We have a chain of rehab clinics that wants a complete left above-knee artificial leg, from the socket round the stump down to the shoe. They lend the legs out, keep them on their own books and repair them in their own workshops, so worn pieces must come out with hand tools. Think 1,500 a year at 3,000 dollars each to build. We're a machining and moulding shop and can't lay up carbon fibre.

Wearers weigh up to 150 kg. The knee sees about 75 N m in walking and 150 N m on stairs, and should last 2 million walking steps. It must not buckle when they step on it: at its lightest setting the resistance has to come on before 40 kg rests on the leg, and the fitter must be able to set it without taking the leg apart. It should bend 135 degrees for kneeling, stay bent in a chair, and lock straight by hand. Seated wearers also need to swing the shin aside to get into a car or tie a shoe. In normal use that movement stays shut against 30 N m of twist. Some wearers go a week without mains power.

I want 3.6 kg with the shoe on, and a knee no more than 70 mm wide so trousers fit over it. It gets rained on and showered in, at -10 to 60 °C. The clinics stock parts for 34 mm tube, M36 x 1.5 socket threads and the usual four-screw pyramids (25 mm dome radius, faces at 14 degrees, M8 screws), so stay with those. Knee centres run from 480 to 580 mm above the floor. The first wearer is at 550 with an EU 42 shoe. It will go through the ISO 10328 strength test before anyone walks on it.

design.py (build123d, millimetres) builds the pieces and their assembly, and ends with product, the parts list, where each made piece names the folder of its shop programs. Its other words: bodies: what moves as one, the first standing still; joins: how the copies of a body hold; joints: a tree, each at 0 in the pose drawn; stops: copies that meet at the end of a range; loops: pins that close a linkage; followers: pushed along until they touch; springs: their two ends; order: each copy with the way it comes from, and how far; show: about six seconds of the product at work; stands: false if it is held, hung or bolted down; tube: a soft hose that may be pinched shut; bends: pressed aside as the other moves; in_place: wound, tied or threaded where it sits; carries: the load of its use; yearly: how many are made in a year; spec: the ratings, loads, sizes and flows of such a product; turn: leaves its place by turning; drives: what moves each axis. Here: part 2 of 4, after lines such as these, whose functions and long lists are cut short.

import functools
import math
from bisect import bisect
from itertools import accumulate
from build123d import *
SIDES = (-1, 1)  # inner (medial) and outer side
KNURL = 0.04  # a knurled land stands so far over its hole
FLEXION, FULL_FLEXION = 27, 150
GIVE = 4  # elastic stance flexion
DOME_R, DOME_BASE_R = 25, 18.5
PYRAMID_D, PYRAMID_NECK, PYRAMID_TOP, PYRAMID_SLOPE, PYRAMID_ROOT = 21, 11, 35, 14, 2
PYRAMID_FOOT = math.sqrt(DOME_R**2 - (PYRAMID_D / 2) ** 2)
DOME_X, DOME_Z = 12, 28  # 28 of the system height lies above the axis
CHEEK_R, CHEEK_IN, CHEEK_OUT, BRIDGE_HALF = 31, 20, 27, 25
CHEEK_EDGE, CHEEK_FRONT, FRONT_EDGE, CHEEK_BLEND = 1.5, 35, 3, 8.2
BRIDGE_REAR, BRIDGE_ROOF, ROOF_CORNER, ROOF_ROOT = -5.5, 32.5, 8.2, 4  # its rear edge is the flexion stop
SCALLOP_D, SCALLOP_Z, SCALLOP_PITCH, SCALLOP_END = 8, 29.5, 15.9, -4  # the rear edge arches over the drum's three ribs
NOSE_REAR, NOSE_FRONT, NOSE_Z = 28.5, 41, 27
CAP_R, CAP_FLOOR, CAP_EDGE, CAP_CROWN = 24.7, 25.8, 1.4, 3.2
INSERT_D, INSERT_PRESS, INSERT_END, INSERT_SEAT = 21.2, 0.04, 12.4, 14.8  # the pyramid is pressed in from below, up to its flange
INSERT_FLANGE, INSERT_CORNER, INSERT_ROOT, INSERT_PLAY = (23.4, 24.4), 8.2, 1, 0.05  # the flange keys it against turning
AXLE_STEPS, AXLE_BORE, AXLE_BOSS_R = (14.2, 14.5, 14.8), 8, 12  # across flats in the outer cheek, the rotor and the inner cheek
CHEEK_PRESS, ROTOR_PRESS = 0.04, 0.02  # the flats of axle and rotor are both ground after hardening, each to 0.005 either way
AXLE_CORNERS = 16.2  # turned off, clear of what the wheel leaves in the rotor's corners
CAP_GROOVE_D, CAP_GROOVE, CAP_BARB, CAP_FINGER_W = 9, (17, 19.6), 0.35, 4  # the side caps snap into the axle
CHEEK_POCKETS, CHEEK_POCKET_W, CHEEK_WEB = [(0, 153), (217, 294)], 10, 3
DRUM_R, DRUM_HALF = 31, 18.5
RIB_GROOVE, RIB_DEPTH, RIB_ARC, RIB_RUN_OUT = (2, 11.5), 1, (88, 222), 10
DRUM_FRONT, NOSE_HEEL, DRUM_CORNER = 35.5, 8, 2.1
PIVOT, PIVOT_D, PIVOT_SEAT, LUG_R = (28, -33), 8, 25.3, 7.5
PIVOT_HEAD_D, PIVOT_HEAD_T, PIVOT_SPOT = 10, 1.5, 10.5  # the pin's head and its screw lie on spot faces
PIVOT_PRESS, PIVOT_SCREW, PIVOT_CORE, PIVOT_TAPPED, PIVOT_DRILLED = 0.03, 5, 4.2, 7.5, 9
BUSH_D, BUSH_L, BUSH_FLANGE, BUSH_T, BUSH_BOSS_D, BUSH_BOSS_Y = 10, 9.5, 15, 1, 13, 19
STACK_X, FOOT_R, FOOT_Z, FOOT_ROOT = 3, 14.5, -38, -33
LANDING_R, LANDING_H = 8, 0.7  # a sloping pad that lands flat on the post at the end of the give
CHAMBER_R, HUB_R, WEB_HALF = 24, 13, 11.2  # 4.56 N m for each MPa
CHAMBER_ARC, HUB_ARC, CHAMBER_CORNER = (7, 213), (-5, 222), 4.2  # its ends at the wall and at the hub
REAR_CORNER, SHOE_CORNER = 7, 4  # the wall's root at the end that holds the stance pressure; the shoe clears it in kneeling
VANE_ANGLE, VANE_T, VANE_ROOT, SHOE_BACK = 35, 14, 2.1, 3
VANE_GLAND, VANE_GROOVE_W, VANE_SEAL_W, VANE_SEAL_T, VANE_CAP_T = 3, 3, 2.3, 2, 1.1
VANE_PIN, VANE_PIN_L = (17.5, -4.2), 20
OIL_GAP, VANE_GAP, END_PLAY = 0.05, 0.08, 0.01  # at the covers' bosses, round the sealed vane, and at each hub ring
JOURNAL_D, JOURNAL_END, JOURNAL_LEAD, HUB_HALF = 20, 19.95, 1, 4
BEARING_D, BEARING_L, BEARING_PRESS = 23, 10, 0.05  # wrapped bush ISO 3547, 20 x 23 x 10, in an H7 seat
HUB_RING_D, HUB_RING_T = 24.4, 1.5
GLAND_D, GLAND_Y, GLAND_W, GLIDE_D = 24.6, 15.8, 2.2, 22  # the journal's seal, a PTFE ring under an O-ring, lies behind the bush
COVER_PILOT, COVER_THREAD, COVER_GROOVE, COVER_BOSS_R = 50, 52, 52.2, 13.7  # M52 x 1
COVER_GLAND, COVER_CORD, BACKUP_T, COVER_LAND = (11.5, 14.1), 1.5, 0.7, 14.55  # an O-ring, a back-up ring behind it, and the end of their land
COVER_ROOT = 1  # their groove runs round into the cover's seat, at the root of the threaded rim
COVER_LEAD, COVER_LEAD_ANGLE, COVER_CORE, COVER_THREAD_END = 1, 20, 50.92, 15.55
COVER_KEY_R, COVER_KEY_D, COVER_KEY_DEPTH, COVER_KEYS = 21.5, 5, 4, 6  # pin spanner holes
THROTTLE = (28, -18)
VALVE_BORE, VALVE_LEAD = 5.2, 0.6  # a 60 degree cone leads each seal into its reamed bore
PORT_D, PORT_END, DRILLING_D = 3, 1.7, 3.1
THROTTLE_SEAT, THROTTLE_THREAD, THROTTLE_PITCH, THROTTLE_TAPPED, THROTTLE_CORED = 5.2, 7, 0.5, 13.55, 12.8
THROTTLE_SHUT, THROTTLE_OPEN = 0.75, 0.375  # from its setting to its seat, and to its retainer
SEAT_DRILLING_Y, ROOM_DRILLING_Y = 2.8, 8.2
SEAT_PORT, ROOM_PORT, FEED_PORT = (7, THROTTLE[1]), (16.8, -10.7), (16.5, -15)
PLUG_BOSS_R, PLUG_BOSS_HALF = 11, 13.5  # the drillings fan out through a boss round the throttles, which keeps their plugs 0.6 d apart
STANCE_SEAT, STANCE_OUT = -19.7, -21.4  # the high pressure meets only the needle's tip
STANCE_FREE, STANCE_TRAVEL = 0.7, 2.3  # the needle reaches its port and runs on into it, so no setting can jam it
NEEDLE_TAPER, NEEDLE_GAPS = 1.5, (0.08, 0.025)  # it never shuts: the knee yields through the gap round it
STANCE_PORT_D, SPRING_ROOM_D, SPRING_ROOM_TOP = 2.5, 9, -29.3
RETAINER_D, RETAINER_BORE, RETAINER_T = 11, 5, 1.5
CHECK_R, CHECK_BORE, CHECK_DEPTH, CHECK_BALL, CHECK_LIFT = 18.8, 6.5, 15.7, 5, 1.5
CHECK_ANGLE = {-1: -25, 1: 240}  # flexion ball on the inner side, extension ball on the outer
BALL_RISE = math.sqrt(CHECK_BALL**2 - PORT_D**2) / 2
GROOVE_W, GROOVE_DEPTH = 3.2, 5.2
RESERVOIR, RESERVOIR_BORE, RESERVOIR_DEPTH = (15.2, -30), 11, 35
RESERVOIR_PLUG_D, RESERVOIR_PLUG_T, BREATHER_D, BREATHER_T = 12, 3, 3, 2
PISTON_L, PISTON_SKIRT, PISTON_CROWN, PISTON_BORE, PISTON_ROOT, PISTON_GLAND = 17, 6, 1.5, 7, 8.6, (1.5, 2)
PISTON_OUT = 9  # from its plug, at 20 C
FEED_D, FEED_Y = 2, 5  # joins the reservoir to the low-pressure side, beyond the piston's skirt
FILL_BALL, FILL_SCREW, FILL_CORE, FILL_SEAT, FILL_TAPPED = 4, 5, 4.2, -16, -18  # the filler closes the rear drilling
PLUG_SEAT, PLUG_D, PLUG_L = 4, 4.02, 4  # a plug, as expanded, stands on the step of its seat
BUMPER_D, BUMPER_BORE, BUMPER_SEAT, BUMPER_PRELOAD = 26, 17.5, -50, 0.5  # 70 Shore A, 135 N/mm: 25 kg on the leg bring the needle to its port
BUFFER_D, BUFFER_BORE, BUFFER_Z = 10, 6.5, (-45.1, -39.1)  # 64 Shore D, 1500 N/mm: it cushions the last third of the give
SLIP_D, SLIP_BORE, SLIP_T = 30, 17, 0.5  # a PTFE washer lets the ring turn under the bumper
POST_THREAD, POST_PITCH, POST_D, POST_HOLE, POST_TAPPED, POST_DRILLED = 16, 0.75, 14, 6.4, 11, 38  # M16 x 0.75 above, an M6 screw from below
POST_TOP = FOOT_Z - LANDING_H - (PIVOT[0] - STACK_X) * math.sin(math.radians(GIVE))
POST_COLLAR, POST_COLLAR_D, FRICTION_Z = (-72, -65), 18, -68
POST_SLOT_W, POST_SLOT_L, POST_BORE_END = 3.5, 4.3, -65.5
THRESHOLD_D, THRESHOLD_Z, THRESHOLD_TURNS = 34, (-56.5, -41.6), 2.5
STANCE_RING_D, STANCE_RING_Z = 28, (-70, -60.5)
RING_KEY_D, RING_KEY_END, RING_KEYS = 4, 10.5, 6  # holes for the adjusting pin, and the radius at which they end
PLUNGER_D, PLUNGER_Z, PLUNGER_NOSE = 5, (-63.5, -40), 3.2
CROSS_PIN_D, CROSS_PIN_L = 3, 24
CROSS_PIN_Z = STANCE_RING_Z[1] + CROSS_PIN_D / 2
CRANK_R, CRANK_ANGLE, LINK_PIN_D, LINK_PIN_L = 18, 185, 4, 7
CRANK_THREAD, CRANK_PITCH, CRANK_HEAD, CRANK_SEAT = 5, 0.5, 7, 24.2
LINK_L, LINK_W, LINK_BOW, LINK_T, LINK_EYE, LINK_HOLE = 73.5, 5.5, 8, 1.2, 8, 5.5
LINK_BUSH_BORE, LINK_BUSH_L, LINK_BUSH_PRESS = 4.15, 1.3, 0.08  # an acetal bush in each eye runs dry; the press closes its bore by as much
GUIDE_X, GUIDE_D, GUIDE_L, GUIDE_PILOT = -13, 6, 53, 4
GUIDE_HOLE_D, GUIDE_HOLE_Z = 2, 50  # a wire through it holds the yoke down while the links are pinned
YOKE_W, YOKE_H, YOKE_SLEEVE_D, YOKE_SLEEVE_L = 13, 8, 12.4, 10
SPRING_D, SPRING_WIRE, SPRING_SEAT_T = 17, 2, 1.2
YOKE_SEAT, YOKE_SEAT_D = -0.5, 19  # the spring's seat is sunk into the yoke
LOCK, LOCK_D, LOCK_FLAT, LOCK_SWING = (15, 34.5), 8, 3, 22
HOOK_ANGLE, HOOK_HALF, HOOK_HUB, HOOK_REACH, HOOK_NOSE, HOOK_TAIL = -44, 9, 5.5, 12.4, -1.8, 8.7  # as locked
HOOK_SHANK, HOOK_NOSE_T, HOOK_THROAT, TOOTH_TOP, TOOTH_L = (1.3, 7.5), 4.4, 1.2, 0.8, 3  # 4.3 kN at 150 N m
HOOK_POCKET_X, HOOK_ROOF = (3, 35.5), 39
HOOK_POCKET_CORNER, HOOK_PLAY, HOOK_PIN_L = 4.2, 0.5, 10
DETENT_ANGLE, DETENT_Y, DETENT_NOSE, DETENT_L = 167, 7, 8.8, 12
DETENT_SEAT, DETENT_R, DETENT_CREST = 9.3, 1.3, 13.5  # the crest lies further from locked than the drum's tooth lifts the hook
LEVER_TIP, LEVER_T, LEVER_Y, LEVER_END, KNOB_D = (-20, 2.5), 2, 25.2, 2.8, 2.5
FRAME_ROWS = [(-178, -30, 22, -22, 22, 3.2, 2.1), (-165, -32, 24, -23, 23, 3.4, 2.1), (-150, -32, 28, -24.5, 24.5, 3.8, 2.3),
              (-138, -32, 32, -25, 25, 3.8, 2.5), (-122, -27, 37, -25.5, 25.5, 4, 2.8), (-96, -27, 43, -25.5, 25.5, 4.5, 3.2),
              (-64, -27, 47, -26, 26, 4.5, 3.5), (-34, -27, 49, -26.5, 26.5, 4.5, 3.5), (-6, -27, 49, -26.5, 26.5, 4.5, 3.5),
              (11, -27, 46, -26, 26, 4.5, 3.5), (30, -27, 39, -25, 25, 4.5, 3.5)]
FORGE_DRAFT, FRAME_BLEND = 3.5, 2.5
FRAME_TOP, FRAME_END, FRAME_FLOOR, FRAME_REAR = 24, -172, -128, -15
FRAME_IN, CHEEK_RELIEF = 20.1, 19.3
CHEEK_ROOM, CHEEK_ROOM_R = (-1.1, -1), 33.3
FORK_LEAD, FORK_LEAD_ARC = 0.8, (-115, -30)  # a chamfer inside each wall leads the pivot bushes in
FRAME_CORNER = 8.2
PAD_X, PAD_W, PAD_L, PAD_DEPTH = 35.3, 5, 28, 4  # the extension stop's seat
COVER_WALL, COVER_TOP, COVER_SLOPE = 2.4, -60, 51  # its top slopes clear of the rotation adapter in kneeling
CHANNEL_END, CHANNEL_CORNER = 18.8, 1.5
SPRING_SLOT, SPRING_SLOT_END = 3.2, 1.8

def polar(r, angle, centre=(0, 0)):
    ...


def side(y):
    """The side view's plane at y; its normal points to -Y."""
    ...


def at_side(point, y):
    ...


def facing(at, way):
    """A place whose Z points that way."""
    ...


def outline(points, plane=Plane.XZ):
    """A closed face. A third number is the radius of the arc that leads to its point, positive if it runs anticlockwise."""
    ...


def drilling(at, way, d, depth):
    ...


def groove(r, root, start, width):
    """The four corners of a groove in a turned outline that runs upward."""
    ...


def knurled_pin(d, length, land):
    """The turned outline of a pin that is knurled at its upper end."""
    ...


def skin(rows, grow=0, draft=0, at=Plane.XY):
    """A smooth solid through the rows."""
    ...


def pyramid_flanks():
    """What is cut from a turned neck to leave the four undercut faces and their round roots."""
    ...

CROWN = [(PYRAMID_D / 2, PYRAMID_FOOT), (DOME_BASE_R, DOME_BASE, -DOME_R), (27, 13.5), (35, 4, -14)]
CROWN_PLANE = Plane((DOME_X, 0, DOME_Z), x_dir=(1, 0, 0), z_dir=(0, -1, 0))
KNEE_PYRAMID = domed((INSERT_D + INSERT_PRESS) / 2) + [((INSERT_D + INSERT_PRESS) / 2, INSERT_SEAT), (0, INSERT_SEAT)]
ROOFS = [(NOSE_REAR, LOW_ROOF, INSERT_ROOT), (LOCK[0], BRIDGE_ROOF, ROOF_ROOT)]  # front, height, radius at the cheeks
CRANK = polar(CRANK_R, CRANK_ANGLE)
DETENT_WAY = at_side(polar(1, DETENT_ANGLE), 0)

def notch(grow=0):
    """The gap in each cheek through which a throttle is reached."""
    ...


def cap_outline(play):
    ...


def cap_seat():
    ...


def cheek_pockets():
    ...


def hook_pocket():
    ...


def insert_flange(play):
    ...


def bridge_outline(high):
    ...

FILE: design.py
def bridge_plan():
    corner, bulge = BRIDGE_HALF - FRONT_EDGE, NOSE_FRONT - CHEEK_FRONT
    return outline([(-CHEEK_R, -BRIDGE_HALF), (CHEEK_FRONT - FRONT_EDGE, -BRIDGE_HALF), (CHEEK_FRONT, -corner, FRONT_EDGE), (CHEEK_FRONT, corner, (corner**2 + bulge**2) / (2 * bulge)),
                    (CHEEK_FRONT - FRONT_EDGE, BRIDGE_HALF, FRONT_EDGE), (-CHEEK_R, BRIDGE_HALF)], Plane.XY)


def roof_outline(front):
    with BuildSketch() as roof, Locations((front - CHEEK_R, 0)):
        RectangleRounded(2 * CHEEK_R, 2 * CHEEK_IN, ROOF_CORNER)
    return roof.sketch


def round_topped(sketch, height, radius):
    with BuildPart() as block:
        extrude(sketch, height)
        fillet(block.faces().sort_by(Axis.Z)[-1].edges(), radius)
    return block.part


def make_knee_top():
    """A fork whose round cheeks straddle the drum; its crown is the dome under the pyramid."""
    high = DOME_Z + PYRAMID_FOOT
    with BuildPart() as cheeks:
        Cylinder(CHEEK_R, 2 * CHEEK_OUT, rotation=(90, 0, 0))
        fillet(cheeks.edges().filter_by(GeomType.CIRCLE), CHEEK_EDGE)
    with BuildPart() as top:
        extrude(bridge_outline(high), BRIDGE_HALF, both=True)
        extrude(bridge_plan(), high, both=True, mode=Mode.INTERSECT)
        revolve(outline(CROWN + [(45, CROWN[-1][1]), (45, 30), (PYRAMID_D / 2, 30)], CROWN_PLANE), Axis(CROWN_PLANE.origin, (0, 0, 1)), mode=Mode.SUBTRACT)
        add(cheeks.part)
        with Locations((0, 0, NOSE_Z)):
            Box(4 * CHEEK_R, 2 * CHEEK_IN, 2 * CHEEK_R, align=(Align.CENTER, Align.CENTER, Align.MAX), mode=Mode.SUBTRACT)
        with Locations((BRIDGE_REAR, 0, 0)):
            Box(CHEEK_R, 2 * CHEEK_IN, high, align=(Align.MAX, Align.CENTER, Align.MIN), mode=Mode.SUBTRACT)
        for front, roof, root in ROOFS:
            add(round_topped(roof_outline(front), roof, root), mode=Mode.SUBTRACT)
        extrude(Plane.XZ * notch(), CHEEK_OUT, both=True, mode=Mode.SUBTRACT)
        for s in SIDES:
            extrude(side(s * CAP_FLOOR) * cap_seat(), 2, dir=(0, s, 0), mode=Mode.SUBTRACT)
            extrude(side(s * (CHEEK_IN + CHEEK_WEB)) * cheek_pockets(), 5, dir=(0, s, 0), mode=Mode.SUBTRACT)
            add(drilling(at_side(LOCK, s * DETENT_Y), DETENT_WAY, 4, 30), mode=Mode.SUBTRACT)
            add(drilling(at_side(CRANK, s * CRANK_SEAT), (0, s, 0), CRANK_HEAD, 5), mode=Mode.SUBTRACT)
            with BuildSketch(Plane.XZ):
                RegularPolygon((AXLE_STEPS[1 - s] - CHEEK_PRESS) / 2, 6, major_radius=False)
            extrude(amount=CHEEK_OUT, dir=(0, s, 0), mode=Mode.SUBTRACT)
        add(round_topped(hook_pocket(), HOOK_ROOF, INSERT_ROOT), mode=Mode.SUBTRACT)
        with BuildSketch(Plane.XZ):
            with Locations(CRANK):
                Circle(CRANK_THREAD / 2)
            with Locations(LOCK):
                Circle(LOCK_D / 2)
        extrude(amount=CHEEK_OUT, both=True, mode=Mode.SUBTRACT)
        add(round_topped(Pos(DOME_X, 0) * insert_flange(INSERT_PLAY), DOME_Z + INSERT_SEAT, INSERT_ROOT), mode=Mode.SUBTRACT)
        add(drilling((DOME_X, 0, DOME_Z), (0, 0, 1), INSERT_D, DOME_R), mode=Mode.SUBTRACT)
        add([drilling((SCALLOP_END, k * SCALLOP_PITCH, SCALLOP_Z), (-1, 0, 0), SCALLOP_D, 10) for k in (-1, 0, 1)], mode=Mode.SUBTRACT)
    return top.part


def make_knee_pyramid():
    with BuildPart() as pyramid:
        revolve(outline(KNEE_PYRAMID))
        add(pyramid_flanks(), mode=Mode.SUBTRACT)
        add(round_topped(Pos(0, 0, INSERT_END) * insert_flange(0), INSERT_SEAT - INSERT_END, INSERT_ROOT))
    return pyramid.part


def make_side_cap():
    """Two barbed fingers snap into the groove in the axle's bore."""
    rise, roof = CAP_CROWN - CAP_EDGE, CHEEK_OUT - CAP_FLOOR + 0.2
    finger, barb, catch = AXLE_BORE / 2 - 0.1, AXLE_BORE / 2 + CAP_BARB, CAP_GROOVE[1] - CAP_FLOOR
    with BuildPart() as fingers:
        revolve(outline([(finger - 1.4, roof), (finger - 1.1, catch - 2.2), (finger - 0.3, catch - 2.2), (barb, catch - 0.8), (barb, catch - 0.3), (finger, catch), (finger, 0),
                         (barb, 0), (barb + 0.03, roof)]))
        Box(2 * AXLE_BORE, CAP_FINGER_W, 2 * CAP_R, mode=Mode.INTERSECT)
    with BuildPart() as cap:
        revolve(outline([(0, roof), (AXLE_BOSS_R + 0.3, roof), (AXLE_BOSS_R + 2, 0), (CAP_R + 1, 0), (CAP_R + 1, CAP_EDGE), (0, CAP_CROWN, ((CAP_R + 1) ** 2 + rise**2) / (2 * rise))]))
        extrude(cap_outline(0), 5, both=True, mode=Mode.INTERSECT)
        add(fingers.part)
    return cap.part


AXLE_SHOULDERS = (-CHEEK_OUT, 0.3 - CHEEK_IN, CHEEK_IN + 0.3)
AXLE_LEAD = [(AXLE_STEPS[0] / 2 - 0.2, CHEEK_OUT), (AXLE_CORNERS / 2, CHEEK_OUT - 0.6), (AXLE_CORNERS / 2, 0)]
AXLE_INSIDE = [*groove(AXLE_BORE / 2, CAP_GROOVE_D / 2, CAP_GROOVE[0], CAP_GROOVE[1] - CAP_GROOVE[0]), (AXLE_BORE / 2, CAP_FLOOR - 0.2), (CAP_GROOVE_D / 2, CAP_FLOOR - 0.2),
               (CAP_GROOVE_D / 2, CHEEK_OUT)]


def make_axle():
    """Each step is tight only in its own seat, so it is pressed in from the inner side and out again from the outer."""
    with BuildPart() as bar:
        for across, start in zip(AXLE_STEPS, AXLE_SHOULDERS):
            with BuildSketch(Plane.XY.offset(start)):
                RegularPolygon(across / 2, 6, major_radius=False)
            extrude(amount=CHEEK_OUT - start)
    with BuildPart() as axle:
        revolve(outline([(AXLE_BORE / 2, 0), *AXLE_INSIDE, *AXLE_LEAD]))
        mirror(about=Plane.XY)
        add(bar.part, mode=Mode.INTERSECT)
    return axle.part


# ---- Manual lock
LOCK_END = LEVER_Y + LEVER_T - 0.1
LOCK_TAPPED, LOCK_DRILLED = 8, 10.5
LOCK_SHAFT_R = LOCK_D / 2 - 0.02
LEVER_KNOB = [(0, 0.1), (KNOB_D / 2 - 0.2, 0.1), (KNOB_D / 2 + KNURL, 0.4), (KNOB_D / 2 + KNURL, LEVER_T), (1.7, LEVER_T), (1.7, LEVER_T + 2), (0.7, LEVER_T + 3, 1), (0, LEVER_T + 3)]


def hook_casting(bore):
    with BuildPart() as hook:
        with BuildSketch() as profile:
            face, (under, back) = HOOK_REACH + HOOK_PLAY, HOOK_SHANK
            gusset = (HOOK_REACH - TOOTH_L - 1, under)
            Polygon((0, 0), polar(HOOK_HUB, -40), gusset, (face, under), (face, HOOK_NOSE), (face + HOOK_NOSE_T - 0.6, HOOK_NOSE), (face + HOOK_NOSE_T, 4), (face + 1.5, back),
                    (face - 2.5, back), (0, HOOK_HUB), align=None)
            fillet([v for v in profile.vertices() if v.X > face + 0.5], 1.5)
            fillet(profile.vertices().sort_by_distance((face, under))[0], HOOK_THROAT)
            fillet(profile.vertices().sort_by_distance(gusset)[0], 4)
            Circle(HOOK_HUB)
            free = DETENT_ANGLE - HOOK_ANGLE - LOCK_SWING
            upright = 90 - HOOK_ANGLE  # locked, the tail's top lies level with the hub's, under the pyramid's flange
            add(outline([(0, 0), polar(HOOK_HUB, upright), polar(HOOK_TAIL, upright + math.degrees(math.acos(HOOK_HUB / HOOK_TAIL))), (*polar(HOOK_TAIL, free + LOCK_SWING + 13), HOOK_TAIL),
                         polar(HOOK_HUB, free + LOCK_SWING + 35)], Plane.XY))
            crest = polar(HOOK_TAIL, free + LOCK_SWING - DETENT_CREST)
            for s, angle in zip(SIDES, (free, free + LOCK_SWING)):  # two detents, whose ramps meet at the crest
                seat = polar(DETENT_SEAT, angle)
                bearing = math.degrees(math.atan2(crest[1] - seat[1], crest[0] - seat[0]) - s * math.acos(DETENT_R / math.dist(seat, crest)))
                add(outline([crest, polar(DETENT_R, bearing, seat), (*polar(DETENT_R, angle + 90 * s, seat), -s * DETENT_R), polar(DETENT_SEAT + 2, angle)], Plane.XY), mode=Mode.SUBTRACT)
            Circle(bore / 2, mode=Mode.SUBTRACT)
        extrude(amount=HOOK_HALF, both=True)
    return hook.part


def make_lock_hook():
    with BuildPart() as hook:
        add(hook_casting(LOCK_D))
        add(drilling((0, -HOOK_HUB - 1, 0), (0, 1, 0), CROSS_PIN_D, 2 * HOOK_HUB + 2), mode=Mode.SUBTRACT)
    return hook.part


def make_lock_shaft():
    with BuildPart() as shaft:
        Cylinder(LOCK_SHAFT_R, 2 * LOCK_END)
        chamfer(shaft.edges().filter_by(GeomType.CIRCLE), 0.3)
        for s in SIDES:
            with BuildSketch(Plane.XY.offset(s * LEVER_Y)), GridLocations(0, 2 * LOCK_FLAT + 2, 1, 2):  # the levers' flats
                Rectangle(LOCK_D, 2)
            extrude(amount=s * LEVER_T, mode=Mode.SUBTRACT)
            with Locations(facing((0, 0, s * LOCK_END), (0, 0, s))):
                CounterBoreHole(1.65, 2, LOCK_TAPPED, LOCK_DRILLED)
        add(drilling((0, -LOCK_D, 0), (0, 1, 0), CROSS_PIN_D, 2 * LOCK_D), mode=Mode.SUBTRACT)
    return shaft.part


def make_lock_lever():
    reach, way = math.hypot(*LEVER_TIP), math.degrees(math.atan2(LEVER_TIP[1], LEVER_TIP[0]))
    spread = math.degrees(math.acos((HOOK_HUB - LEVER_END) / reach))
    with BuildPart() as lever:
        with BuildSketch():
            Circle(HOOK_HUB)
            Polygon(polar(HOOK_HUB, way - spread), polar(LEVER_END, way - spread, LEVER_TIP), polar(LEVER_END, way + spread, LEVER_TIP), polar(HOOK_HUB, way + spread), align=None)
            with Locations(LEVER_TIP):
                Circle(LEVER_END)
                Circle(KNOB_D / 2, mode=Mode.SUBTRACT)
        extrude(amount=LEVER_T)
        with BuildSketch():
            Circle(LOCK_D / 2 + 0.1)
            Rectangle(2 * LOCK_D, 2 * LOCK_FLAT + 0.2, rotation=HOOK_ANGLE + LOCK_SWING, mode=Mode.INTERSECT)
        extrude(amount=LEVER_T, mode=Mode.SUBTRACT)
    return lever.part


def make_lever_knob():
    with BuildPart() as knob:
        revolve(outline(LEVER_KNOB))
    return knob.part


# ---- Hydraulic unit
# Flexion: rear chamber, stance valve, outer throttle, inner check ball, front chamber.
# Extension: front chamber, inner throttle, outer check ball, rear chamber.
# It holds 17 ml of silicone oil of 350 cSt. A sprung piston keeps the low side 1 bar over the air.
CHECK = {s: polar(CHECK_R, CHECK_ANGLE[s]) for s in SIDES}
STANCE_IN = CHECK[1][1]
OIL_GROOVES = {1: [[polar(CHECK_R, CHAMBER_ARC[1] - 3), CHECK[1]], [FEED_PORT, CHECK[-1]]],
               -1: [[polar(CHECK_R, CHAMBER_ARC[0] + 3), CHECK[-1], ROOM_PORT], [SEAT_PORT, CHECK[1]]]}
# The plugged drillings from the front: mouth and end. Each crosses a throttle's bore, and the third slants down to the stance valve
DRILLINGS = [(Vector(at_side(THROTTLE, y)) + (Vector(at_side(THROTTLE, y)) - at_side(port, end)) * (PLUG_BOSS_R / math.dist(THROTTLE, port)), Vector(at_side(port, end)))
             for y, port, end in [(-ROOM_DRILLING_Y, ROOM_PORT, -ROOM_DRILLING_Y), (-SEAT_DRILLING_Y, SEAT_PORT, -SEAT_DRILLING_Y),
                                  (SEAT_DRILLING_Y, (STACK_X + 1.5, STANCE_OUT), 0), (ROOM_DRILLING_Y, ROOM_PORT, ROOM_DRILLING_Y)]]
PLUG_DEPTH = PLUG_L + 0.3
FEED = (Vector(at_side(FEED_PORT, WEB_HALF - 1.5)), Vector(at_side(RESERVOIR, FEED_Y)))
BACKUP_Y = COVER_GLAND[1] - BACKUP_T
COVER_BORE = [(COVER_GROOVE / 2 - COVER_ROOT, WEB_HALF), (COVER_GROOVE / 2, WEB_HALF + COVER_ROOT, COVER_ROOT),
              (COVER_GROOVE / 2, COVER_GLAND[1]), (COVER_PILOT / 2, COVER_GLAND[1]), (COVER_PILOT / 2, COVER_LAND),
              (COVER_CORE / 2, COVER_LAND), (COVER_CORE / 2, COVER_THREAD_END - 0.55), (COVER_THREAD / 2, COVER_THREAD_END), (COVER_THREAD / 2, DRUM_HALF)]
BOSS_END, RING_FLOOR = HUB_HALF + OIL_GAP, HUB_HALF + END_PLAY + HUB_RING_T
HUB_RING = (HUB_RING_D - 0.06, (HUB_RING_D - JOURNAL_D) / 2 - 0.08, HUB_RING_T)  # outer diameter, wall, thickness
VANE_END, SADDLE_START = WEB_HALF - VANE_GAP, HUB_R + 0.8
JOURNAL = [(JOURNAL_D / 2, JOURNAL_END - JOURNAL_LEAD), (JOURNAL_D / 2 - JOURNAL_LEAD * math.tan(math.radians(30)), JOURNAL_END)]
COVER_FACE = CHEEK_IN - 0.2
COVER_R = COVER_PILOT / 2 - 0.015
COVER_OUTSIDE = [(HUB_R - 0.24, BOSS_END), (HUB_R - 0.04, BOSS_END + 0.2), (HUB_R - 0.04, WEB_HALF), (COVER_R - COVER_LEAD * math.tan(math.radians(COVER_LEAD_ANGLE)), WEB_HALF),
                 (COVER_R, WEB_HALF + COVER_LEAD), (COVER_R, COVER_LAND), (COVER_THREAD / 2, COVER_THREAD_END + 0.1), (COVER_THREAD / 2, DRUM_HALF), (COVER_BOSS_R, DRUM_HALF), (COVER_BOSS_R, COVER_FACE)]
LIP_R = JOURNAL_D / 2 + 0.12
COVER_INSIDE = [(LIP_R, COVER_FACE), *groove(LIP_R, GLAND_D / 2, GLAND_Y, GLAND_W)[:0:-1], (BEARING_D / 2, GLAND_Y), (BEARING_D / 2, RING_FLOOR),
                (HUB_RING_D / 2, RING_FLOOR), (HUB_RING_D / 2, BOSS_END)]
SPOOL_R, SEAL_ROOT, SEAL_W = VALVE_BORE / 2 - 0.025, 1.75, 1.3
THROTTLE_SEAL, STANCE_SEAL = 10.5, -27.8
RETAINER_Y = DRUM_HALF - RETAINER_T
THROTTLE_HEAD = (THROTTLE_TAPPED + THROTTLE_SHUT + 0.05, RETAINER_Y - THROTTLE_OPEN)
THROTTLE_NEEDLE = [(0, THROTTLE_SEAT - THROTTLE_SHUT), (PORT_D / 2 - 0.5, THROTTLE_SEAT - THROTTLE_SHUT), (PORT_D / 2 + 0.1, THROTTLE_SEAT + THROTTLE_SHUT + 0.3), (PORT_D / 2 + 0.1, 9.7),
                   (SPOOL_R, 9.7), *groove(SPOOL_R, SEAL_ROOT, THROTTLE_SEAL, SEAL_W), (SPOOL_R, THROTTLE_HEAD[0]), (THROTTLE_THREAD / 2, THROTTLE_HEAD[0]),
                   (THROTTLE_THREAD / 2, THROTTLE_HEAD[1]), (0, THROTTLE_HEAD[1])]
THROTTLE_KEY, THROTTLE_KEY_DEPTH = 2.5, 2.5
COLLAR_Z = FOOT_Z + RETAINER_T
NEEDLE_TIP = STANCE_SEAT - STANCE_FREE
NEEDLE_Z, TIP_R, NEEDLE_R = NEEDLE_TIP - NEEDLE_TAPER, *(STANCE_PORT_D / 2 - gap for gap in NEEDLE_GAPS)
STANCE_VALVE = [(0, PLUNGER_Z[1]), (1, PLUNGER_Z[1]), (RETAINER_BORE / 2 - 0.12, PLUNGER_Z[1] + 0.5), (RETAINER_BORE / 2 - 0.12, COLLAR_Z), (4, COLLAR_Z), (4, COLLAR_Z + 1), (SPOOL_R, COLLAR_Z + 1),
                *groove(SPOOL_R, SEAL_ROOT, STANCE_SEAL, SEAL_W), (SPOOL_R, NEEDLE_Z - 2.1), (NEEDLE_R, NEEDLE_Z - 2.1), (NEEDLE_R, NEEDLE_Z), (TIP_R, NEEDLE_TIP), (0, NEEDLE_TIP)]
RETAINER = [(RETAINER_BORE / 2, 0), (RETAINER_D / 2 + KNURL, 0), (RETAINER_D / 2 + KNURL, RETAINER_T - 0.3), (RETAINER_D / 2 - 0.2, RETAINER_T), (RETAINER_BORE / 2, RETAINER_T)]
PISTON_R, PISTON_STROKE = RESERVOIR_BORE / 2 - 0.05, RESERVOIR_DEPTH - RESERVOIR_PLUG_T - PISTON_L
PISTON = [(PISTON_R, 0), *groove(PISTON_R, PISTON_ROOT / 2, *PISTON_GLAND), (PISTON_R, PISTON_SKIRT), (PISTON_R - 0.45, PISTON_SKIRT + 0.5), (PISTON_R - 0.45, PISTON_L - 0.5),
          (PISTON_R - 0.95, PISTON_L)]
RESERVOIR_PLUG = [(RESERVOIR_PLUG_D / 2 + KNURL, 0), (RESERVOIR_PLUG_D / 2 + KNURL, RESERVOIR_PLUG_T - 0.3), (RESERVOIR_PLUG_D / 2 - 0.05, RESERVOIR_PLUG_T), (2.4, RESERVOIR_PLUG_T),
                  (2.4, RESERVOIR_PLUG_T + 7), (1.9, RESERVOIR_PLUG_T + 8)]
BREATHER_HOLE = 2
THROTTLE_CAP = [(0, 0), (1.6, 0), (1.7, -1.4), *[(RETAINER_BORE / 2 + over, z) for over, z in ((-0.25, -1.4), (0.25, -0.9), (0.04, -0.8), (0.04, 0))], (5, 0), (5, 0.8), (4.6, 1.2), (0, 1.2)]
PIVOT_PIN = [(PIVOT_D / 2 - 0.15, -PIVOT_SEAT), (PIVOT_D / 2, 0.4 - PIVOT_SEAT), (PIVOT_D / 2, FRAME_IN - 0.1), ((PIVOT_D + PIVOT_PRESS) / 2, FRAME_IN + 0.2),
             ((PIVOT_D + PIVOT_PRESS) / 2, PIVOT_SEAT), (PIVOT_HEAD_D / 2, PIVOT_SEAT), (PIVOT_HEAD_D / 2, PIVOT_SEAT + PIVOT_HEAD_T - 0.5), (PIVOT_HEAD_D / 2 - 0.5, PIVOT_SEAT + PIVOT_HEAD_T)]
PIVOT_BORES = {-1: PIVOT_D, 1: PIVOT_D - PIVOT_PRESS}  # each of the pin's two steps is tight only in its own wall


def drum_outline():
    """The ring, the nose that holds throttles and pivot, the flat over the foot, and the lock's tooth."""
    rear = STACK_X - FOOT_R
    with BuildSketch() as profile:
        Circle(DRUM_R)
        add(outline([(rear, 0), (rear, FOOT_ROOT), (NOSE_HEEL, FOOT_ROOT), (NOSE_HEEL, FOOT_Z), (PIVOT[0] - 5.5, FOOT_Z), polar(LUG_R, 240, PIVOT),
                     (DRUM_FRONT, PIVOT[1], LUG_R), (DRUM_FRONT, THROTTLE[1] + 3.5), (DRUM_R - 3, -2)], Plane.XY))
        with Locations(Pos(LOCK) * Rot(0, 0, HOOK_ANGLE)):
            Polygon((HOOK_REACH, -7), (HOOK_REACH, TOOTH_TOP), (HOOK_REACH - TOOTH_L, TOOTH_TOP - 0.2), (HOOK_REACH - 8.5, -7), align=None)
        fillet(profile.vertices().sort_by_distance(polar(HOOK_REACH, HOOK_ANGLE, LOCK))[0], TOOTH_TOP)
        roots = [v for v in profile.vertices() if abs(math.hypot(v.X, v.Y) - DRUM_R) < 0.01 and min(abs(v.X), abs(v.Y)) > 1]
        fillet(roots + profile.vertices().sort_by_distance((NOSE_HEEL, FOOT_ROOT))[:1], DRUM_CORNER)
    return profile.sketch


def plug_boss_outline():
    with BuildSketch() as boss:
        add(drum_outline())
        with Locations(THROTTLE):
            Circle(PLUG_BOSS_R)
        fillet([v for v in boss.vertices() if abs(math.dist((v.X, v.Y), THROTTLE) - PLUG_BOSS_R) < 0.01 and abs(v.Y - THROTTLE[1]) > 1], DRUM_CORNER)
    return boss.sketch

def foot_outline():
    """The boss that stands on the bumper."""
    r = FOOT_R - 0.1
    return outline([(NOSE_HEEL + 1, -r), (NOSE_HEEL + 1, r), (STACK_X, r), (STACK_X - r, 0, r), (STACK_X, -r, r)], Plane.XY.offset(FOOT_Z))


def landing_outline():
    rear, front = [(STACK_X + s * LANDING_R, FOOT_Z - LANDING_H - s * LANDING_R * math.tan(math.radians(GIVE))) for s in SIDES]
    return outline([rear, front, (front[0], FOOT_ROOT), (rear[0], FOOT_ROOT)])


def landing():
    with BuildPart() as pad:
        extrude(landing_outline(), FOOT_R, both=True)
        add(drilling((STACK_X, 0, FOOT_ROOT), (0, 0, -1), 2 * LANDING_R - 0.2, FOOT_R), mode=Mode.INTERSECT)
    return pad.part


def chamber_outline(stock=0):
    """stock is what the mill leaves in the hub's seat for the boring head."""
    with BuildSketch() as chamber:
        add(outline([(0, 0), polar(HUB_R, HUB_ARC[0]), polar(CHAMBER_R, CHAMBER_ARC[0]), (*polar(CHAMBER_R, 90), CHAMBER_R), (*polar(CHAMBER_R, CHAMBER_ARC[1]), CHAMBER_R),
                     polar(HUB_R, HUB_ARC[1])], Plane.XY))
        fillet([v for v in chamber.vertices() if v.X > HUB_R], CHAMBER_CORNER)
        fillet([v for v in chamber.vertices() if v.X < -HUB_R], REAR_CORNER)
        Circle(HUB_R - stock)
    return chamber.sketch


def lead_in(mouth, way, d=VALVE_BORE):
    return Solid.make_cone(d / 2 + VALVE_LEAD * math.tan(math.radians(30)), d / 2, VALVE_LEAD, Plane(mouth, z_dir=way))


def make_drum():
    """The hydraulic housing: it rocks on the pivot and holds the chamber, the valves and their passages."""
    with BuildPart() as drum:
        extrude(Plane.XZ * drum_outline(), DRUM_HALF, both=True)
        extrude(Plane.XZ * plug_boss_outline(), PLUG_BOSS_HALF, both=True)
        extrude(foot_outline(), FOOT_ROOT - FOOT_Z + 1)
        add(landing())
        extrude(Plane.XZ * chamber_outline(), DRUM_HALF, both=True, mode=Mode.SUBTRACT)
        add(drilling(at_side(PIVOT, -BUSH_BOSS_Y), (0, 1, 0), BUSH_BOSS_D, 2 * BUSH_BOSS_Y))
        holes = [drilling(at_side(PIVOT, -BUSH_BOSS_Y), (0, 1, 0), BUSH_D, 2 * BUSH_BOSS_Y)]
        for s in SIDES:
            inward = (0, -s, 0)
            revolve(Rot(-90 * s, 0, 0) * outline([(0, WEB_HALF), *COVER_BORE, (0, DRUM_HALF)]), Axis.Y, mode=Mode.SUBTRACT)
            add(rib_groove(s), mode=Mode.SUBTRACT)
            with BuildSketch(side(s * WEB_HALF)):
                for run in OIL_GROOVES[s]:
                    for a, b in zip(run, run[1:]):
                        SlotCenterPoint(((a[0] + b[0]) / 2, (a[1] + b[1]) / 2), b, GROOVE_W)
            extrude(amount=GROOVE_DEPTH, dir=inward, mode=Mode.SUBTRACT)
            mouth = at_side(THROTTLE, s * DRUM_HALF)
            holes += [drilling(mouth, inward, d, DRUM_HALF - y) for d, y in ((RETAINER_D, RETAINER_Y), (THROTTLE_THREAD, THROTTLE_TAPPED), (THROTTLE_THREAD - THROTTLE_PITCH, THROTTLE_CORED),
                                                                           (VALVE_BORE, THROTTLE_SEAT), (PORT_D, PORT_END))]
            holes += [lead_in(at_side(THROTTLE, s * THROTTLE_CORED), inward), drilling(at_side(CHECK[s], s * WEB_HALF), inward, CHECK_BORE, CHECK_DEPTH),
                      drilling(at_side(CHECK[s], s * WEB_HALF), inward, PORT_D, 2 * WEB_HALF)]
        for mouth, end in DRILLINGS:
            inward = (end - mouth).normalized()
            holes += [drilling(mouth - inward, inward, PLUG_SEAT, PLUG_DEPTH + 1), drilling(mouth, inward, DRILLING_D, (end - mouth).length)]
        holes += [drilling((STACK_X, 0, POST_TOP), (0, 0, 1), d, top - POST_TOP)
                  for d, top in ((RETAINER_D, COLLAR_Z), (SPRING_ROOM_D, SPRING_ROOM_TOP), (VALVE_BORE, STANCE_SEAT), (STANCE_PORT_D, STANCE_IN + 0.5))]
        holes += [drilling((x, 0, STANCE_IN), (-1, 0, 0), d, DRUM_R + x) for d, x in ((FILL_SCREW, FILL_TAPPED), (FILL_CORE, FILL_SEAT), (DRILLING_D, STACK_X + 1.5))]
        holes += [drilling(at_side(RESERVOIR, -DRUM_HALF), (0, 1, 0), d, depth) for d, depth in ((RESERVOIR_PLUG_D, RESERVOIR_PLUG_T), (RESERVOIR_BORE, RESERVOIR_DEPTH))]
        holes += [lead_in(at_side(RESERVOIR, RESERVOIR_PLUG_T - DRUM_HALF), (0, 1, 0), RESERVOIR_BORE)]
        holes += [lead_in((STACK_X, 0, SPRING_ROOM_TOP), (0, 0, 1)), drilling(at_side(SEAT_PORT, -WEB_HALF), (0, 1, 0), PORT_D, WEB_HALF - PORT_END),
                  drilling(FEED[0], FEED[1] - FEED[0], FEED_D, (FEED[1] - FEED[0]).length)]
        for hole in holes:
            add(hole, mode=Mode.SUBTRACT)
    return drum.part


def rib_groove(s):
    """One of the two shallow grooves that leave three ribs on the drum's back. It runs out along a straight tangent at both ends."""
    low, high = RIB_GROOVE
    shape = [(-RIB_DEPTH - 0.5, low - 0.5), (0, low + RIB_DEPTH), (0, high - RIB_DEPTH), (-RIB_DEPTH - 0.5, high + 0.5)]
    with BuildPart() as cut:
        sections = []
        for back, y in shape:
            root = DRUM_R - RIB_DEPTH - back
            start, end = polar(root, RIB_ARC[0]), polar(root, RIB_ARC[1])
            run_in, run_out = polar(RIB_RUN_OUT, RIB_ARC[0] - 90, start), polar(RIB_RUN_OUT, RIB_ARC[1] + 90, end)
            sections.append(outline([run_in, start, (*end, root), run_out, polar(20, RIB_ARC[1], run_out), polar(120, sum(RIB_ARC) / 2), polar(20, RIB_ARC[0], run_in)], side(s * y)))
        loft(sections, ruled=True)
    return cut.part


def make_chamber_cover():
    with BuildPart() as cover:
        revolve(outline(COVER_OUTSIDE + COVER_INSIDE))
        with Locations((0, 0, DRUM_HALF)), PolarLocations(COVER_KEY_R, COVER_KEYS):
            Hole(COVER_KEY_D / 2, COVER_KEY_DEPTH)
    return cover.part


def vane_outline(stock=0, back=0):
    """back is taken off the side that the flexion pressure meets."""
    with BuildSketch() as vane:
        with Locations((0, -back / 2)):
            Rectangle(2 * CHAMBER_R, VANE_T - back, align=(Align.MIN, Align.CENTER))
        Circle(CHAMBER_R - VANE_GAP + stock, mode=Mode.INTERSECT)
    return vane.sketch


def hub_outline(stock=0):
    with BuildSketch() as hub:
        add(vane_outline(stock, SHOE_BACK))
        Circle(HUB_R - VANE_GAP)
        fillet(hub.vertices().sort_by_distance((HUB_R, 0))[:2], VANE_ROOT)
    return hub.sketch


def shoe_outline():
    with BuildSketch() as shoe:
        add(vane_outline())
        Circle(HUB_R + OIL_GAP, mode=Mode.SUBTRACT)
        fillet(shoe.vertices().sort_by_distance((CHAMBER_R, VANE_T / 2))[0], SHOE_CORNER)
    return shoe.sketch


def saddle():
    """The shoe's slot for the rotor's arm, eased over the arm's root."""
    floor = VANE_T / 2 - SHOE_BACK
    return outline([(HUB_R - 4, -VANE_T), (CHAMBER_R, -VANE_T), (CHAMBER_R, floor), (SADDLE_START, floor), (SADDLE_START, VANE_T), (HUB_R - 4, VANE_T)], Plane.XY)


def vane_rim(start, plane, depth=VANE_GLAND, width=VANE_GLAND):
    """A strip along both ends of the vane and across its tip; its root lies so deep under the chamber's walls."""
    root, half = CHAMBER_R - depth, WEB_HALF - depth
    upper = [(root + width, half + width), (start, half + width), (start, half), (root, half)]
    return outline(upper + [(r, -z) for r, z in upper[::-1]], plane)


def make_rotor():
    with BuildPart() as rotor:
        extrude(hub_outline(), HUB_HALF, both=True)
        extrude(vane_rim(HUB_R, Plane.XZ), VANE_GROOVE_W / 2, both=True, mode=Mode.SUBTRACT)
        revolve(outline([(0, -JOURNAL_END), *[(r, -z) for r, z in JOURNAL[::-1]], *JOURNAL, (0, JOURNAL_END)]))
        with BuildSketch():
            RegularPolygon((AXLE_STEPS[1] - ROTOR_PRESS) / 2, 6, major_radius=False, rotation=-VANE_ANGLE)
            with Locations(VANE_PIN):
                Circle(CROSS_PIN_D / 2)
        extrude(amount=JOURNAL_END, both=True, mode=Mode.SUBTRACT)
    return rotor.part


def make_vane_shoe():
    """It straddles the rotor's arm and widens it over the covers' bosses. The oil presses its back onto the arm; the pin only keeps it there"""
    with BuildPart() as shoe:
        extrude(shoe_outline(), VANE_END, both=True)
        extrude(saddle(), HUB_HALF, both=True, mode=Mode.SUBTRACT)
        extrude(vane_rim(HUB_R - 1, Plane.XZ), VANE_GROOVE_W / 2, both=True, mode=Mode.SUBTRACT)
        with Locations(VANE_PIN):
            Hole(CROSS_PIN_D / 2)
    return shoe.part


def make_vane_seal():
    """Squeezed by a sixth, it presses the cap onto the chamber's walls."""
    with BuildPart() as seal:
        extrude(vane_rim(HUB_R, Plane.XY, VANE_GLAND, VANE_SEAL_W), VANE_SEAL_T)
    return seal.part


def make_vane_cap():
    """The hard strip that slides, and bridges the gap so that the rubber can't be forced into it. Acetal"""
    with BuildPart() as cap:
        extrude(vane_rim(HUB_R, Plane.XY, VANE_CAP_T, VANE_CAP_T), VANE_GROOVE_W / 2 - 0.03, both=True)
    return cap.part


def make_hub_ring():
    """A thrust washer, ground to suit its own drum and covers. It takes the knee's side load and shuts the gap at the hub"""
    return sleeve(*HUB_RING)


def make_pivot_pin():
    with BuildPart() as pin:
        revolve(outline([(0, -PIVOT_SEAT), *PIVOT_PIN, (0, PIVOT_SEAT + PIVOT_HEAD_T)]))
        with Locations(facing((0, 0, -PIVOT_SEAT), (0, 0, -1))):
            CounterBoreHole(PIVOT_CORE / 2, PIVOT_SCREW / 2, PIVOT_TAPPED, PIVOT_DRILLED)
    return pin.part


def make_throttle():
    with BuildPart() as throttle:
        revolve(outline(THROTTLE_NEEDLE))
        with BuildSketch(Plane.XY.offset(THROTTLE_NEEDLE[-1][1])):
            RegularPolygon(THROTTLE_KEY / 2, 6, major_radius=False)
        extrude(amount=-THROTTLE_KEY_DEPTH, mode=Mode.SUBTRACT)
    return throttle.part


def make_throttle_cap():
    with BuildPart() as cap:
        revolve(outline(THROTTLE_CAP))
    return cap.part


def make_stance_valve():
    with BuildPart() as valve:
        revolve(outline(STANCE_VALVE))
    return valve.part


def make_valve_retainer():
    with BuildPart() as retainer:
        revolve(outline(RETAINER))
    return retainer.part


def make_piston():
    """A thimble over its spring. It sweeps 1.4 ml, and the oil swells by 1.2 from -10 to 70 C"""
    floor = PISTON_L - PISTON_CROWN
    with BuildPart() as piston:
        revolve(outline(PISTON + [(0, PISTON_L), (0, floor), (PISTON_BORE / 2, floor), (PISTON_BORE / 2, 0)]))
    return piston.part


def make_reservoir_plug():
    """It seats and guides the piston's spring, whose room breathes through it"""
    with BuildPart() as plug:
        revolve(outline(RESERVOIR_PLUG + [(BREATHER_HOLE / 2, RESERVOIR_PLUG[-1][1]), (BREATHER_HOLE / 2, BREATHER_T), (BREATHER_D / 2, BREATHER_T), (BREATHER_D / 2, 0)]))
    return plug.part


# ---- Stance stack
POST = [(0, FRAME_FLOOR), (POST_D / 2, FRAME_FLOOR), (POST_D / 2, POST_COLLAR[0] - 2), (POST_COLLAR_D / 2, POST_COLLAR[0]), *groove(POST_COLLAR_D / 2, 8, FRICTION_Z - 1, 2),
        (POST_COLLAR_D / 2, POST_COLLAR[1]), (7.3, POST_COLLAR[1]), (7.3, POST_COLLAR[1] + 1.5), (POST_THREAD / 2, POST_COLLAR[1] + 1.5),
        (POST_THREAD / 2, POST_TOP - 0.6), (POST_THREAD / 2 - 0.6, POST_TOP)]
POST_INSIDE = [(BUFFER_D / 2, POST_TOP), (BUFFER_D / 2, BUFFER_Z[0]), (PLUNGER_D / 2, BUFFER_Z[0]), (PLUNGER_D / 2, POST_BORE_END), (0, POST_BORE_END)]
THRESHOLD_RING = [(POST_THREAD / 2, THRESHOLD_Z[0]), (THRESHOLD_D / 2, THRESHOLD_Z[0]), (THRESHOLD_D / 2, THRESHOLD_Z[1] - 0.4), (THRESHOLD_D / 2 - 0.4, THRESHOLD_Z[1]),
                  (FOOT_R + 1, THRESHOLD_Z[1]), (FOOT_R + 1, BUMPER_SEAT - SLIP_T), (POST_THREAD / 2, BUMPER_SEAT - SLIP_T)]
STANCE_RING = [(POST_THREAD / 2, STANCE_RING_Z[1]), (STANCE_RING_D / 2, STANCE_RING_Z[1]), (STANCE_RING_D / 2, STANCE_RING_Z[0] + 0.5), (STANCE_RING_D / 2 - 0.5, STANCE_RING_Z[0]),
               (9.6, STANCE_RING_Z[0]), (9.2, STANCE_RING_Z[0] + 0.8), (9.2, POST_COLLAR[1] + 1), (POST_THREAD / 2, POST_COLLAR[1] + 1)]
PLUNGER_R = PLUNGER_D / 2 - 0.03
PLUNGER = [(0, PLUNGER_Z[0]), (PLUNGER_R - 0.3, PLUNGER_Z[0]), (PLUNGER_R, PLUNGER_Z[0] + 0.3), (PLUNGER_R, PLUNGER_Z[1] - 2), (PLUNGER_NOSE / 2, PLUNGER_Z[1] - 1),
           (PLUNGER_NOSE / 2, PLUNGER_Z[1]), (0, PLUNGER_Z[1])]
THRESHOLD_KEY_Z, STANCE_KEY_Z = THRESHOLD_Z[0] + 3, STANCE_RING_Z[1] - 3.5


def ring_keys(d, z):
    """Mouth, direction, size and depth of each hole for the adjusting pin."""
    return [((*polar(d / 2, angle), z), (*polar(-1, angle), 0), RING_KEY_D, d / 2 - RING_KEY_END) for angle in range(30, 390, 360 // RING_KEYS)]


def make_post():
    with BuildPart() as post:
        revolve(outline(POST + POST_INSIDE))
        with Locations(facing((0, 0, FRAME_FLOOR), (0, 0, -1))):
            CounterBoreHole(2.5, 3, POST_TAPPED, POST_DRILLED)
        with BuildSketch(Plane.XZ), Locations((0, CROSS_PIN_Z)):
            SlotOverall(POST_SLOT_L, POST_SLOT_W, rotation=90)
        extrude(amount=POST_THREAD, both=True, mode=Mode.SUBTRACT)
    return post.part


def make_threshold_ring():
    with BuildPart() as ring:
        revolve(outline(THRESHOLD_RING))
        add([drilling(*hole) for hole in ring_keys(THRESHOLD_D, THRESHOLD_KEY_Z)], mode=Mode.SUBTRACT)
    return ring.part


def make_stance_ring():
    with BuildPart() as ring:
        revolve(outline(STANCE_RING))
        add([drilling(*hole) for hole in ring_keys(STANCE_RING_D, STANCE_KEY_Z)], mode=Mode.SUBTRACT)
    return ring.part


def make_plunger():
    """The stance valve's button slides on its hardened nose"""
    with BuildPart() as plunger:
        revolve(outline(PLUNGER))
        add(drilling((0, -PLUNGER_D, CROSS_PIN_Z), (0, 1, 0), CROSS_PIN_D, 2 * PLUNGER_D), mode=Mode.SUBTRACT)
    return plunger.part


def make_bumper():
    top = FOOT_Z + BUMPER_PRELOAD
    with BuildPart() as bumper:
        revolve(outline([(BUMPER_BORE / 2, BUMPER_SEAT), (BUMPER_D / 2, BUMPER_SEAT), (BUMPER_D / 2 - 0.3, top), (BUMPER_BORE / 2 - 0.3, top)]))
    return bumper.part


def make_buffer():
    """It stands in the post's head, and meets the stance valve's retainer once the needle is in its port"""
    low, high = BUFFER_Z
    with BuildPart() as buffer:
        revolve(outline([(BUFFER_BORE / 2, low), (BUFFER_D / 2 + KNURL, low), (BUFFER_D / 2 - 0.1, high), (BUFFER_BORE / 2 - 0.1, high)]))
    return buffer.part


# ---- Extension assist: it passes centre at 77 degrees and then keeps the shin bent for sitting
CRANK_NOW = polar(CRANK_R, CRANK_ANGLE + FLEXION)
YOKE_Z = CRANK_NOW[1] - math.sqrt(LINK_L**2 - (CRANK_NOW[0] - GUIDE_X) ** 2)
YOKE_PIN_FOOT = CHEEK_IN - LINK_PIN_L
LINK_PIN = knurled_pin(LINK_PIN_D, LINK_PIN_L, 3)
LINK_BUSH = [*[((LINK_HOLE + LINK_BUSH_PRESS) / 2, z) for z in (0, LINK_BUSH_L - 0.2)], (LINK_HOLE / 2 - 0.07, LINK_BUSH_L)]
CRANK_PIN = [(0, DRUM_HALF + 0.1), (LINK_PIN_D / 2 - 0.2, DRUM_HALF + 0.1), (LINK_PIN_D / 2, DRUM_HALF + 0.3), (LINK_PIN_D / 2, CHEEK_IN), (CRANK_THREAD / 2, CHEEK_IN + 0.5),
             *groove(CRANK_THREAD / 2, 2.1, CRANK_SEAT - 0.8, 0.8)[:3], (CRANK_HEAD / 2 - 0.15, CRANK_SEAT), (CRANK_HEAD / 2 - 0.15, CAP_FLOOR - 0.1), (0, CAP_FLOOR - 0.1)]
CRANK_KEY, CRANK_KEY_DEPTH = 2, 2
SPRING_GUIDE = [(0, -GUIDE_PILOT), (GUIDE_D / 2 - 0.4, -GUIDE_PILOT), (GUIDE_D / 2 - 0.02, 0.4 - GUIDE_PILOT), (GUIDE_D / 2 - 0.02, 0), (SPRING_D / 2 - 0.8, 0), (SPRING_D / 2, 0.8),
                (SPRING_D / 2, SPRING_SEAT_T), (YOKE_SLEEVE_D / 2, SPRING_SEAT_T), (YOKE_SLEEVE_D / 2, 8), (GUIDE_D / 2, 10), (GUIDE_D / 2, GUIDE_L - 0.5), (GUIDE_D / 2 - 0.5, GUIDE_L), (0, GUIDE_L)]
# Coil springs: outer diameter, wire, fitted length, free length, active coils
EXTENSION_SPRING = (SPRING_D, SPRING_WIRE, YOKE_Z + YOKE_SEAT - FRAME_FLOOR - SPRING_SEAT_T, 69, 11.5)
VALVE_SPRING = (7, 0.6, SPRING_ROOM_TOP - COLLAR_Z - 1, 11.5, 3)
CHECK_SPRING = (4, 0.3, CHECK_DEPTH - BALL_RISE - math.sqrt((CHECK_BALL / 2) ** 2 - 1.7**2), 12.9, 14)  # its ball lifts at 0.15 bar
PISTON_SPRING = (6.6, 0.7, PISTON_OUT + PISTON_L - PISTON_CROWN, 38.5, 15)  # 0.6 bar at -10 C, 1.6 at 70
SLIDE_SPRING = (3, 0.5, CHANNEL_END - SPRING_SLOT_END, 21, 19)


def make_link():
    with BuildPart() as link:
        with BuildSketch():
            with BuildLine() as middle:
                SagittaArc((0, 0), (LINK_L, 0), LINK_BOW)
            SlotArc(middle.line.edge(), LINK_W)
            with Locations((0, 0), (LINK_L, 0)):
                Circle(LINK_EYE / 2)
                Circle(LINK_HOLE / 2, mode=Mode.SUBTRACT)
        extrude(amount=LINK_T)
    return link.part


def make_link_bush():
    with BuildPart() as bush:
        revolve(outline([(LINK_BUSH_BORE / 2, 0), *LINK_BUSH, (LINK_BUSH_BORE / 2, LINK_BUSH_L)]))
    return bush.part


def make_yoke():
    with BuildPart() as yoke:
        with BuildSketch():
            RectangleRounded(YOKE_W, 2 * DRUM_HALF, 2)
        extrude(amount=YOKE_H / 2, both=True)
        add(drilling((0, 0, YOKE_SEAT), (0, 0, -1), YOKE_SEAT_D, YOKE_H), mode=Mode.SUBTRACT)
        with BuildSketch():
            Circle(YOKE_SLEEVE_D / 2)
        extrude(amount=-YOKE_H / 2 - YOKE_SLEEVE_L)
        Hole(GUIDE_D / 2 + 0.05)
        add([drilling((0, s * YOKE_PIN_FOOT, 0), (0, s, 0), LINK_PIN_D, LINK_PIN_L) for s in SIDES], mode=Mode.SUBTRACT)
    return yoke.part


def make_link_pin():
    with BuildPart() as pin:
        revolve(outline(LINK_PIN))
    return pin.part


def make_crank_pin():
    """Screwed in to its shoulder once a drift has found the link's eye"""
    with BuildPart() as pin:
        revolve(outline(CRANK_PIN))
        with BuildSketch(Plane.XY.offset(CRANK_PIN[-1][1])):
            RegularPolygon(CRANK_KEY / 2, 6, major_radius=False)
        extrude(amount=-CRANK_KEY_DEPTH, mode=Mode.SUBTRACT)
    return pin.part


def make_spring_guide():
    """The spring keeps its pilot in the frame's floor. Prised up, it swings out backward for a change of spring"""
    with BuildPart() as guide:
        revolve(outline(SPRING_GUIDE))
        add(drilling((-GUIDE_D, 0, GUIDE_HOLE_Z), (1, 0, 0), GUIDE_HOLE_D, 2 * GUIDE_D), mode=Mode.SUBTRACT)
    return guide.part


def sleeve(outer, wall, length):
    with BuildPart() as tube:
        with BuildSketch():
            Circle(outer / 2)
            Circle(outer / 2 - wall, mode=Mode.SUBTRACT)
        extrude(amount=length)
    return tube.part


def make_extension_spring():
    return sleeve(*EXTENSION_SPRING[:3])


def make_valve_spring():
    return sleeve(*VALVE_SPRING[:3])


def make_check_spring():
    return sleeve(*CHECK_SPRING[:3])


def make_piston_spring():
    return sleeve(*PISTON_SPRING[:3])


def make_slide_spring():
    return sleeve(*SLIDE_SPRING[:3])


# ---- Shin frame and its trim
COVER_LID = Plane(Pos(FRAME_REAR, 0, COVER_TOP) * Rot(0, -COVER_SLOPE, 0))


@functools.cache
def frame_skin(grow=0):
    return skin(FRAME_ROWS, grow, FORGE_DRAFT)


def cheek_room():
    """What the side walls give up to the cheeks as they turn and rock, to the throttles, and to the rear cover."""
    front = CHEEK_FRONT + 0.6
    with BuildSketch() as room:
        add(outline([(-50, FRAME_FLOOR), (FRAME_REAR, FRAME_FLOOR), (FRAME_REAR, COVER_TOP), (-11, -43), (-2, -34, -10), (0, 0), (front - 4, -20), (front, -12), (front, 50), (-50, 50)], Plane.XY))
        with Locations(CHEEK_ROOM):
            Circle(CHEEK_ROOM_R)
        with Locations(THROTTLE):
            Circle(6)
    return room.sketch


def fork_lead(s):
    start, end = FORK_LEAD_ARC
    plane = Plane(at_side(CHEEK_ROOM, 0), x_dir=at_side(polar(1, start), 0), z_dir=at_side(polar(1, start + 90), 0))
    corner = [(CHEEK_ROOM_R - 0.2, FRAME_IN - 0.2), (CHEEK_ROOM_R + FORK_LEAD + 0.2, FRAME_IN - 0.2), (CHEEK_ROOM_R - 0.2, FRAME_IN + FORK_LEAD + 0.2)]
    return Solid.revolve(outline([(r, s * y) for r, y in corner], plane), end - start, Axis(plane.origin, (0, -1, 0)))


def frame_pocket(half, bottom, top):
    with BuildSketch(Plane.YZ) as pocket, Locations((0, (bottom + top) / 2)):
        RectangleRounded(2 * half, top - bottom, FRAME_CORNER)
    return pocket.sketch


def pad_outline(grow, z):
    with BuildSketch(Plane.XY.offset(z)) as pad, Locations((PAD_X, 0)):
        SlotOverall(PAD_L + 2 * grow, PAD_W + 2 * grow, rotation=90)
    return pad.sketch


def frame_blank():
    with BuildPart() as blank:
        add(frame_skin())
        with Locations((0, 0, (FRAME_TOP + FRAME_END) / 2)):
            Box(120, 80, FRAME_TOP - FRAME_END, mode=Mode.INTERSECT)
        fillet(blank.faces().filter_by(GeomType.PLANE).edges(), FRAME_BLEND)
    return blank.part
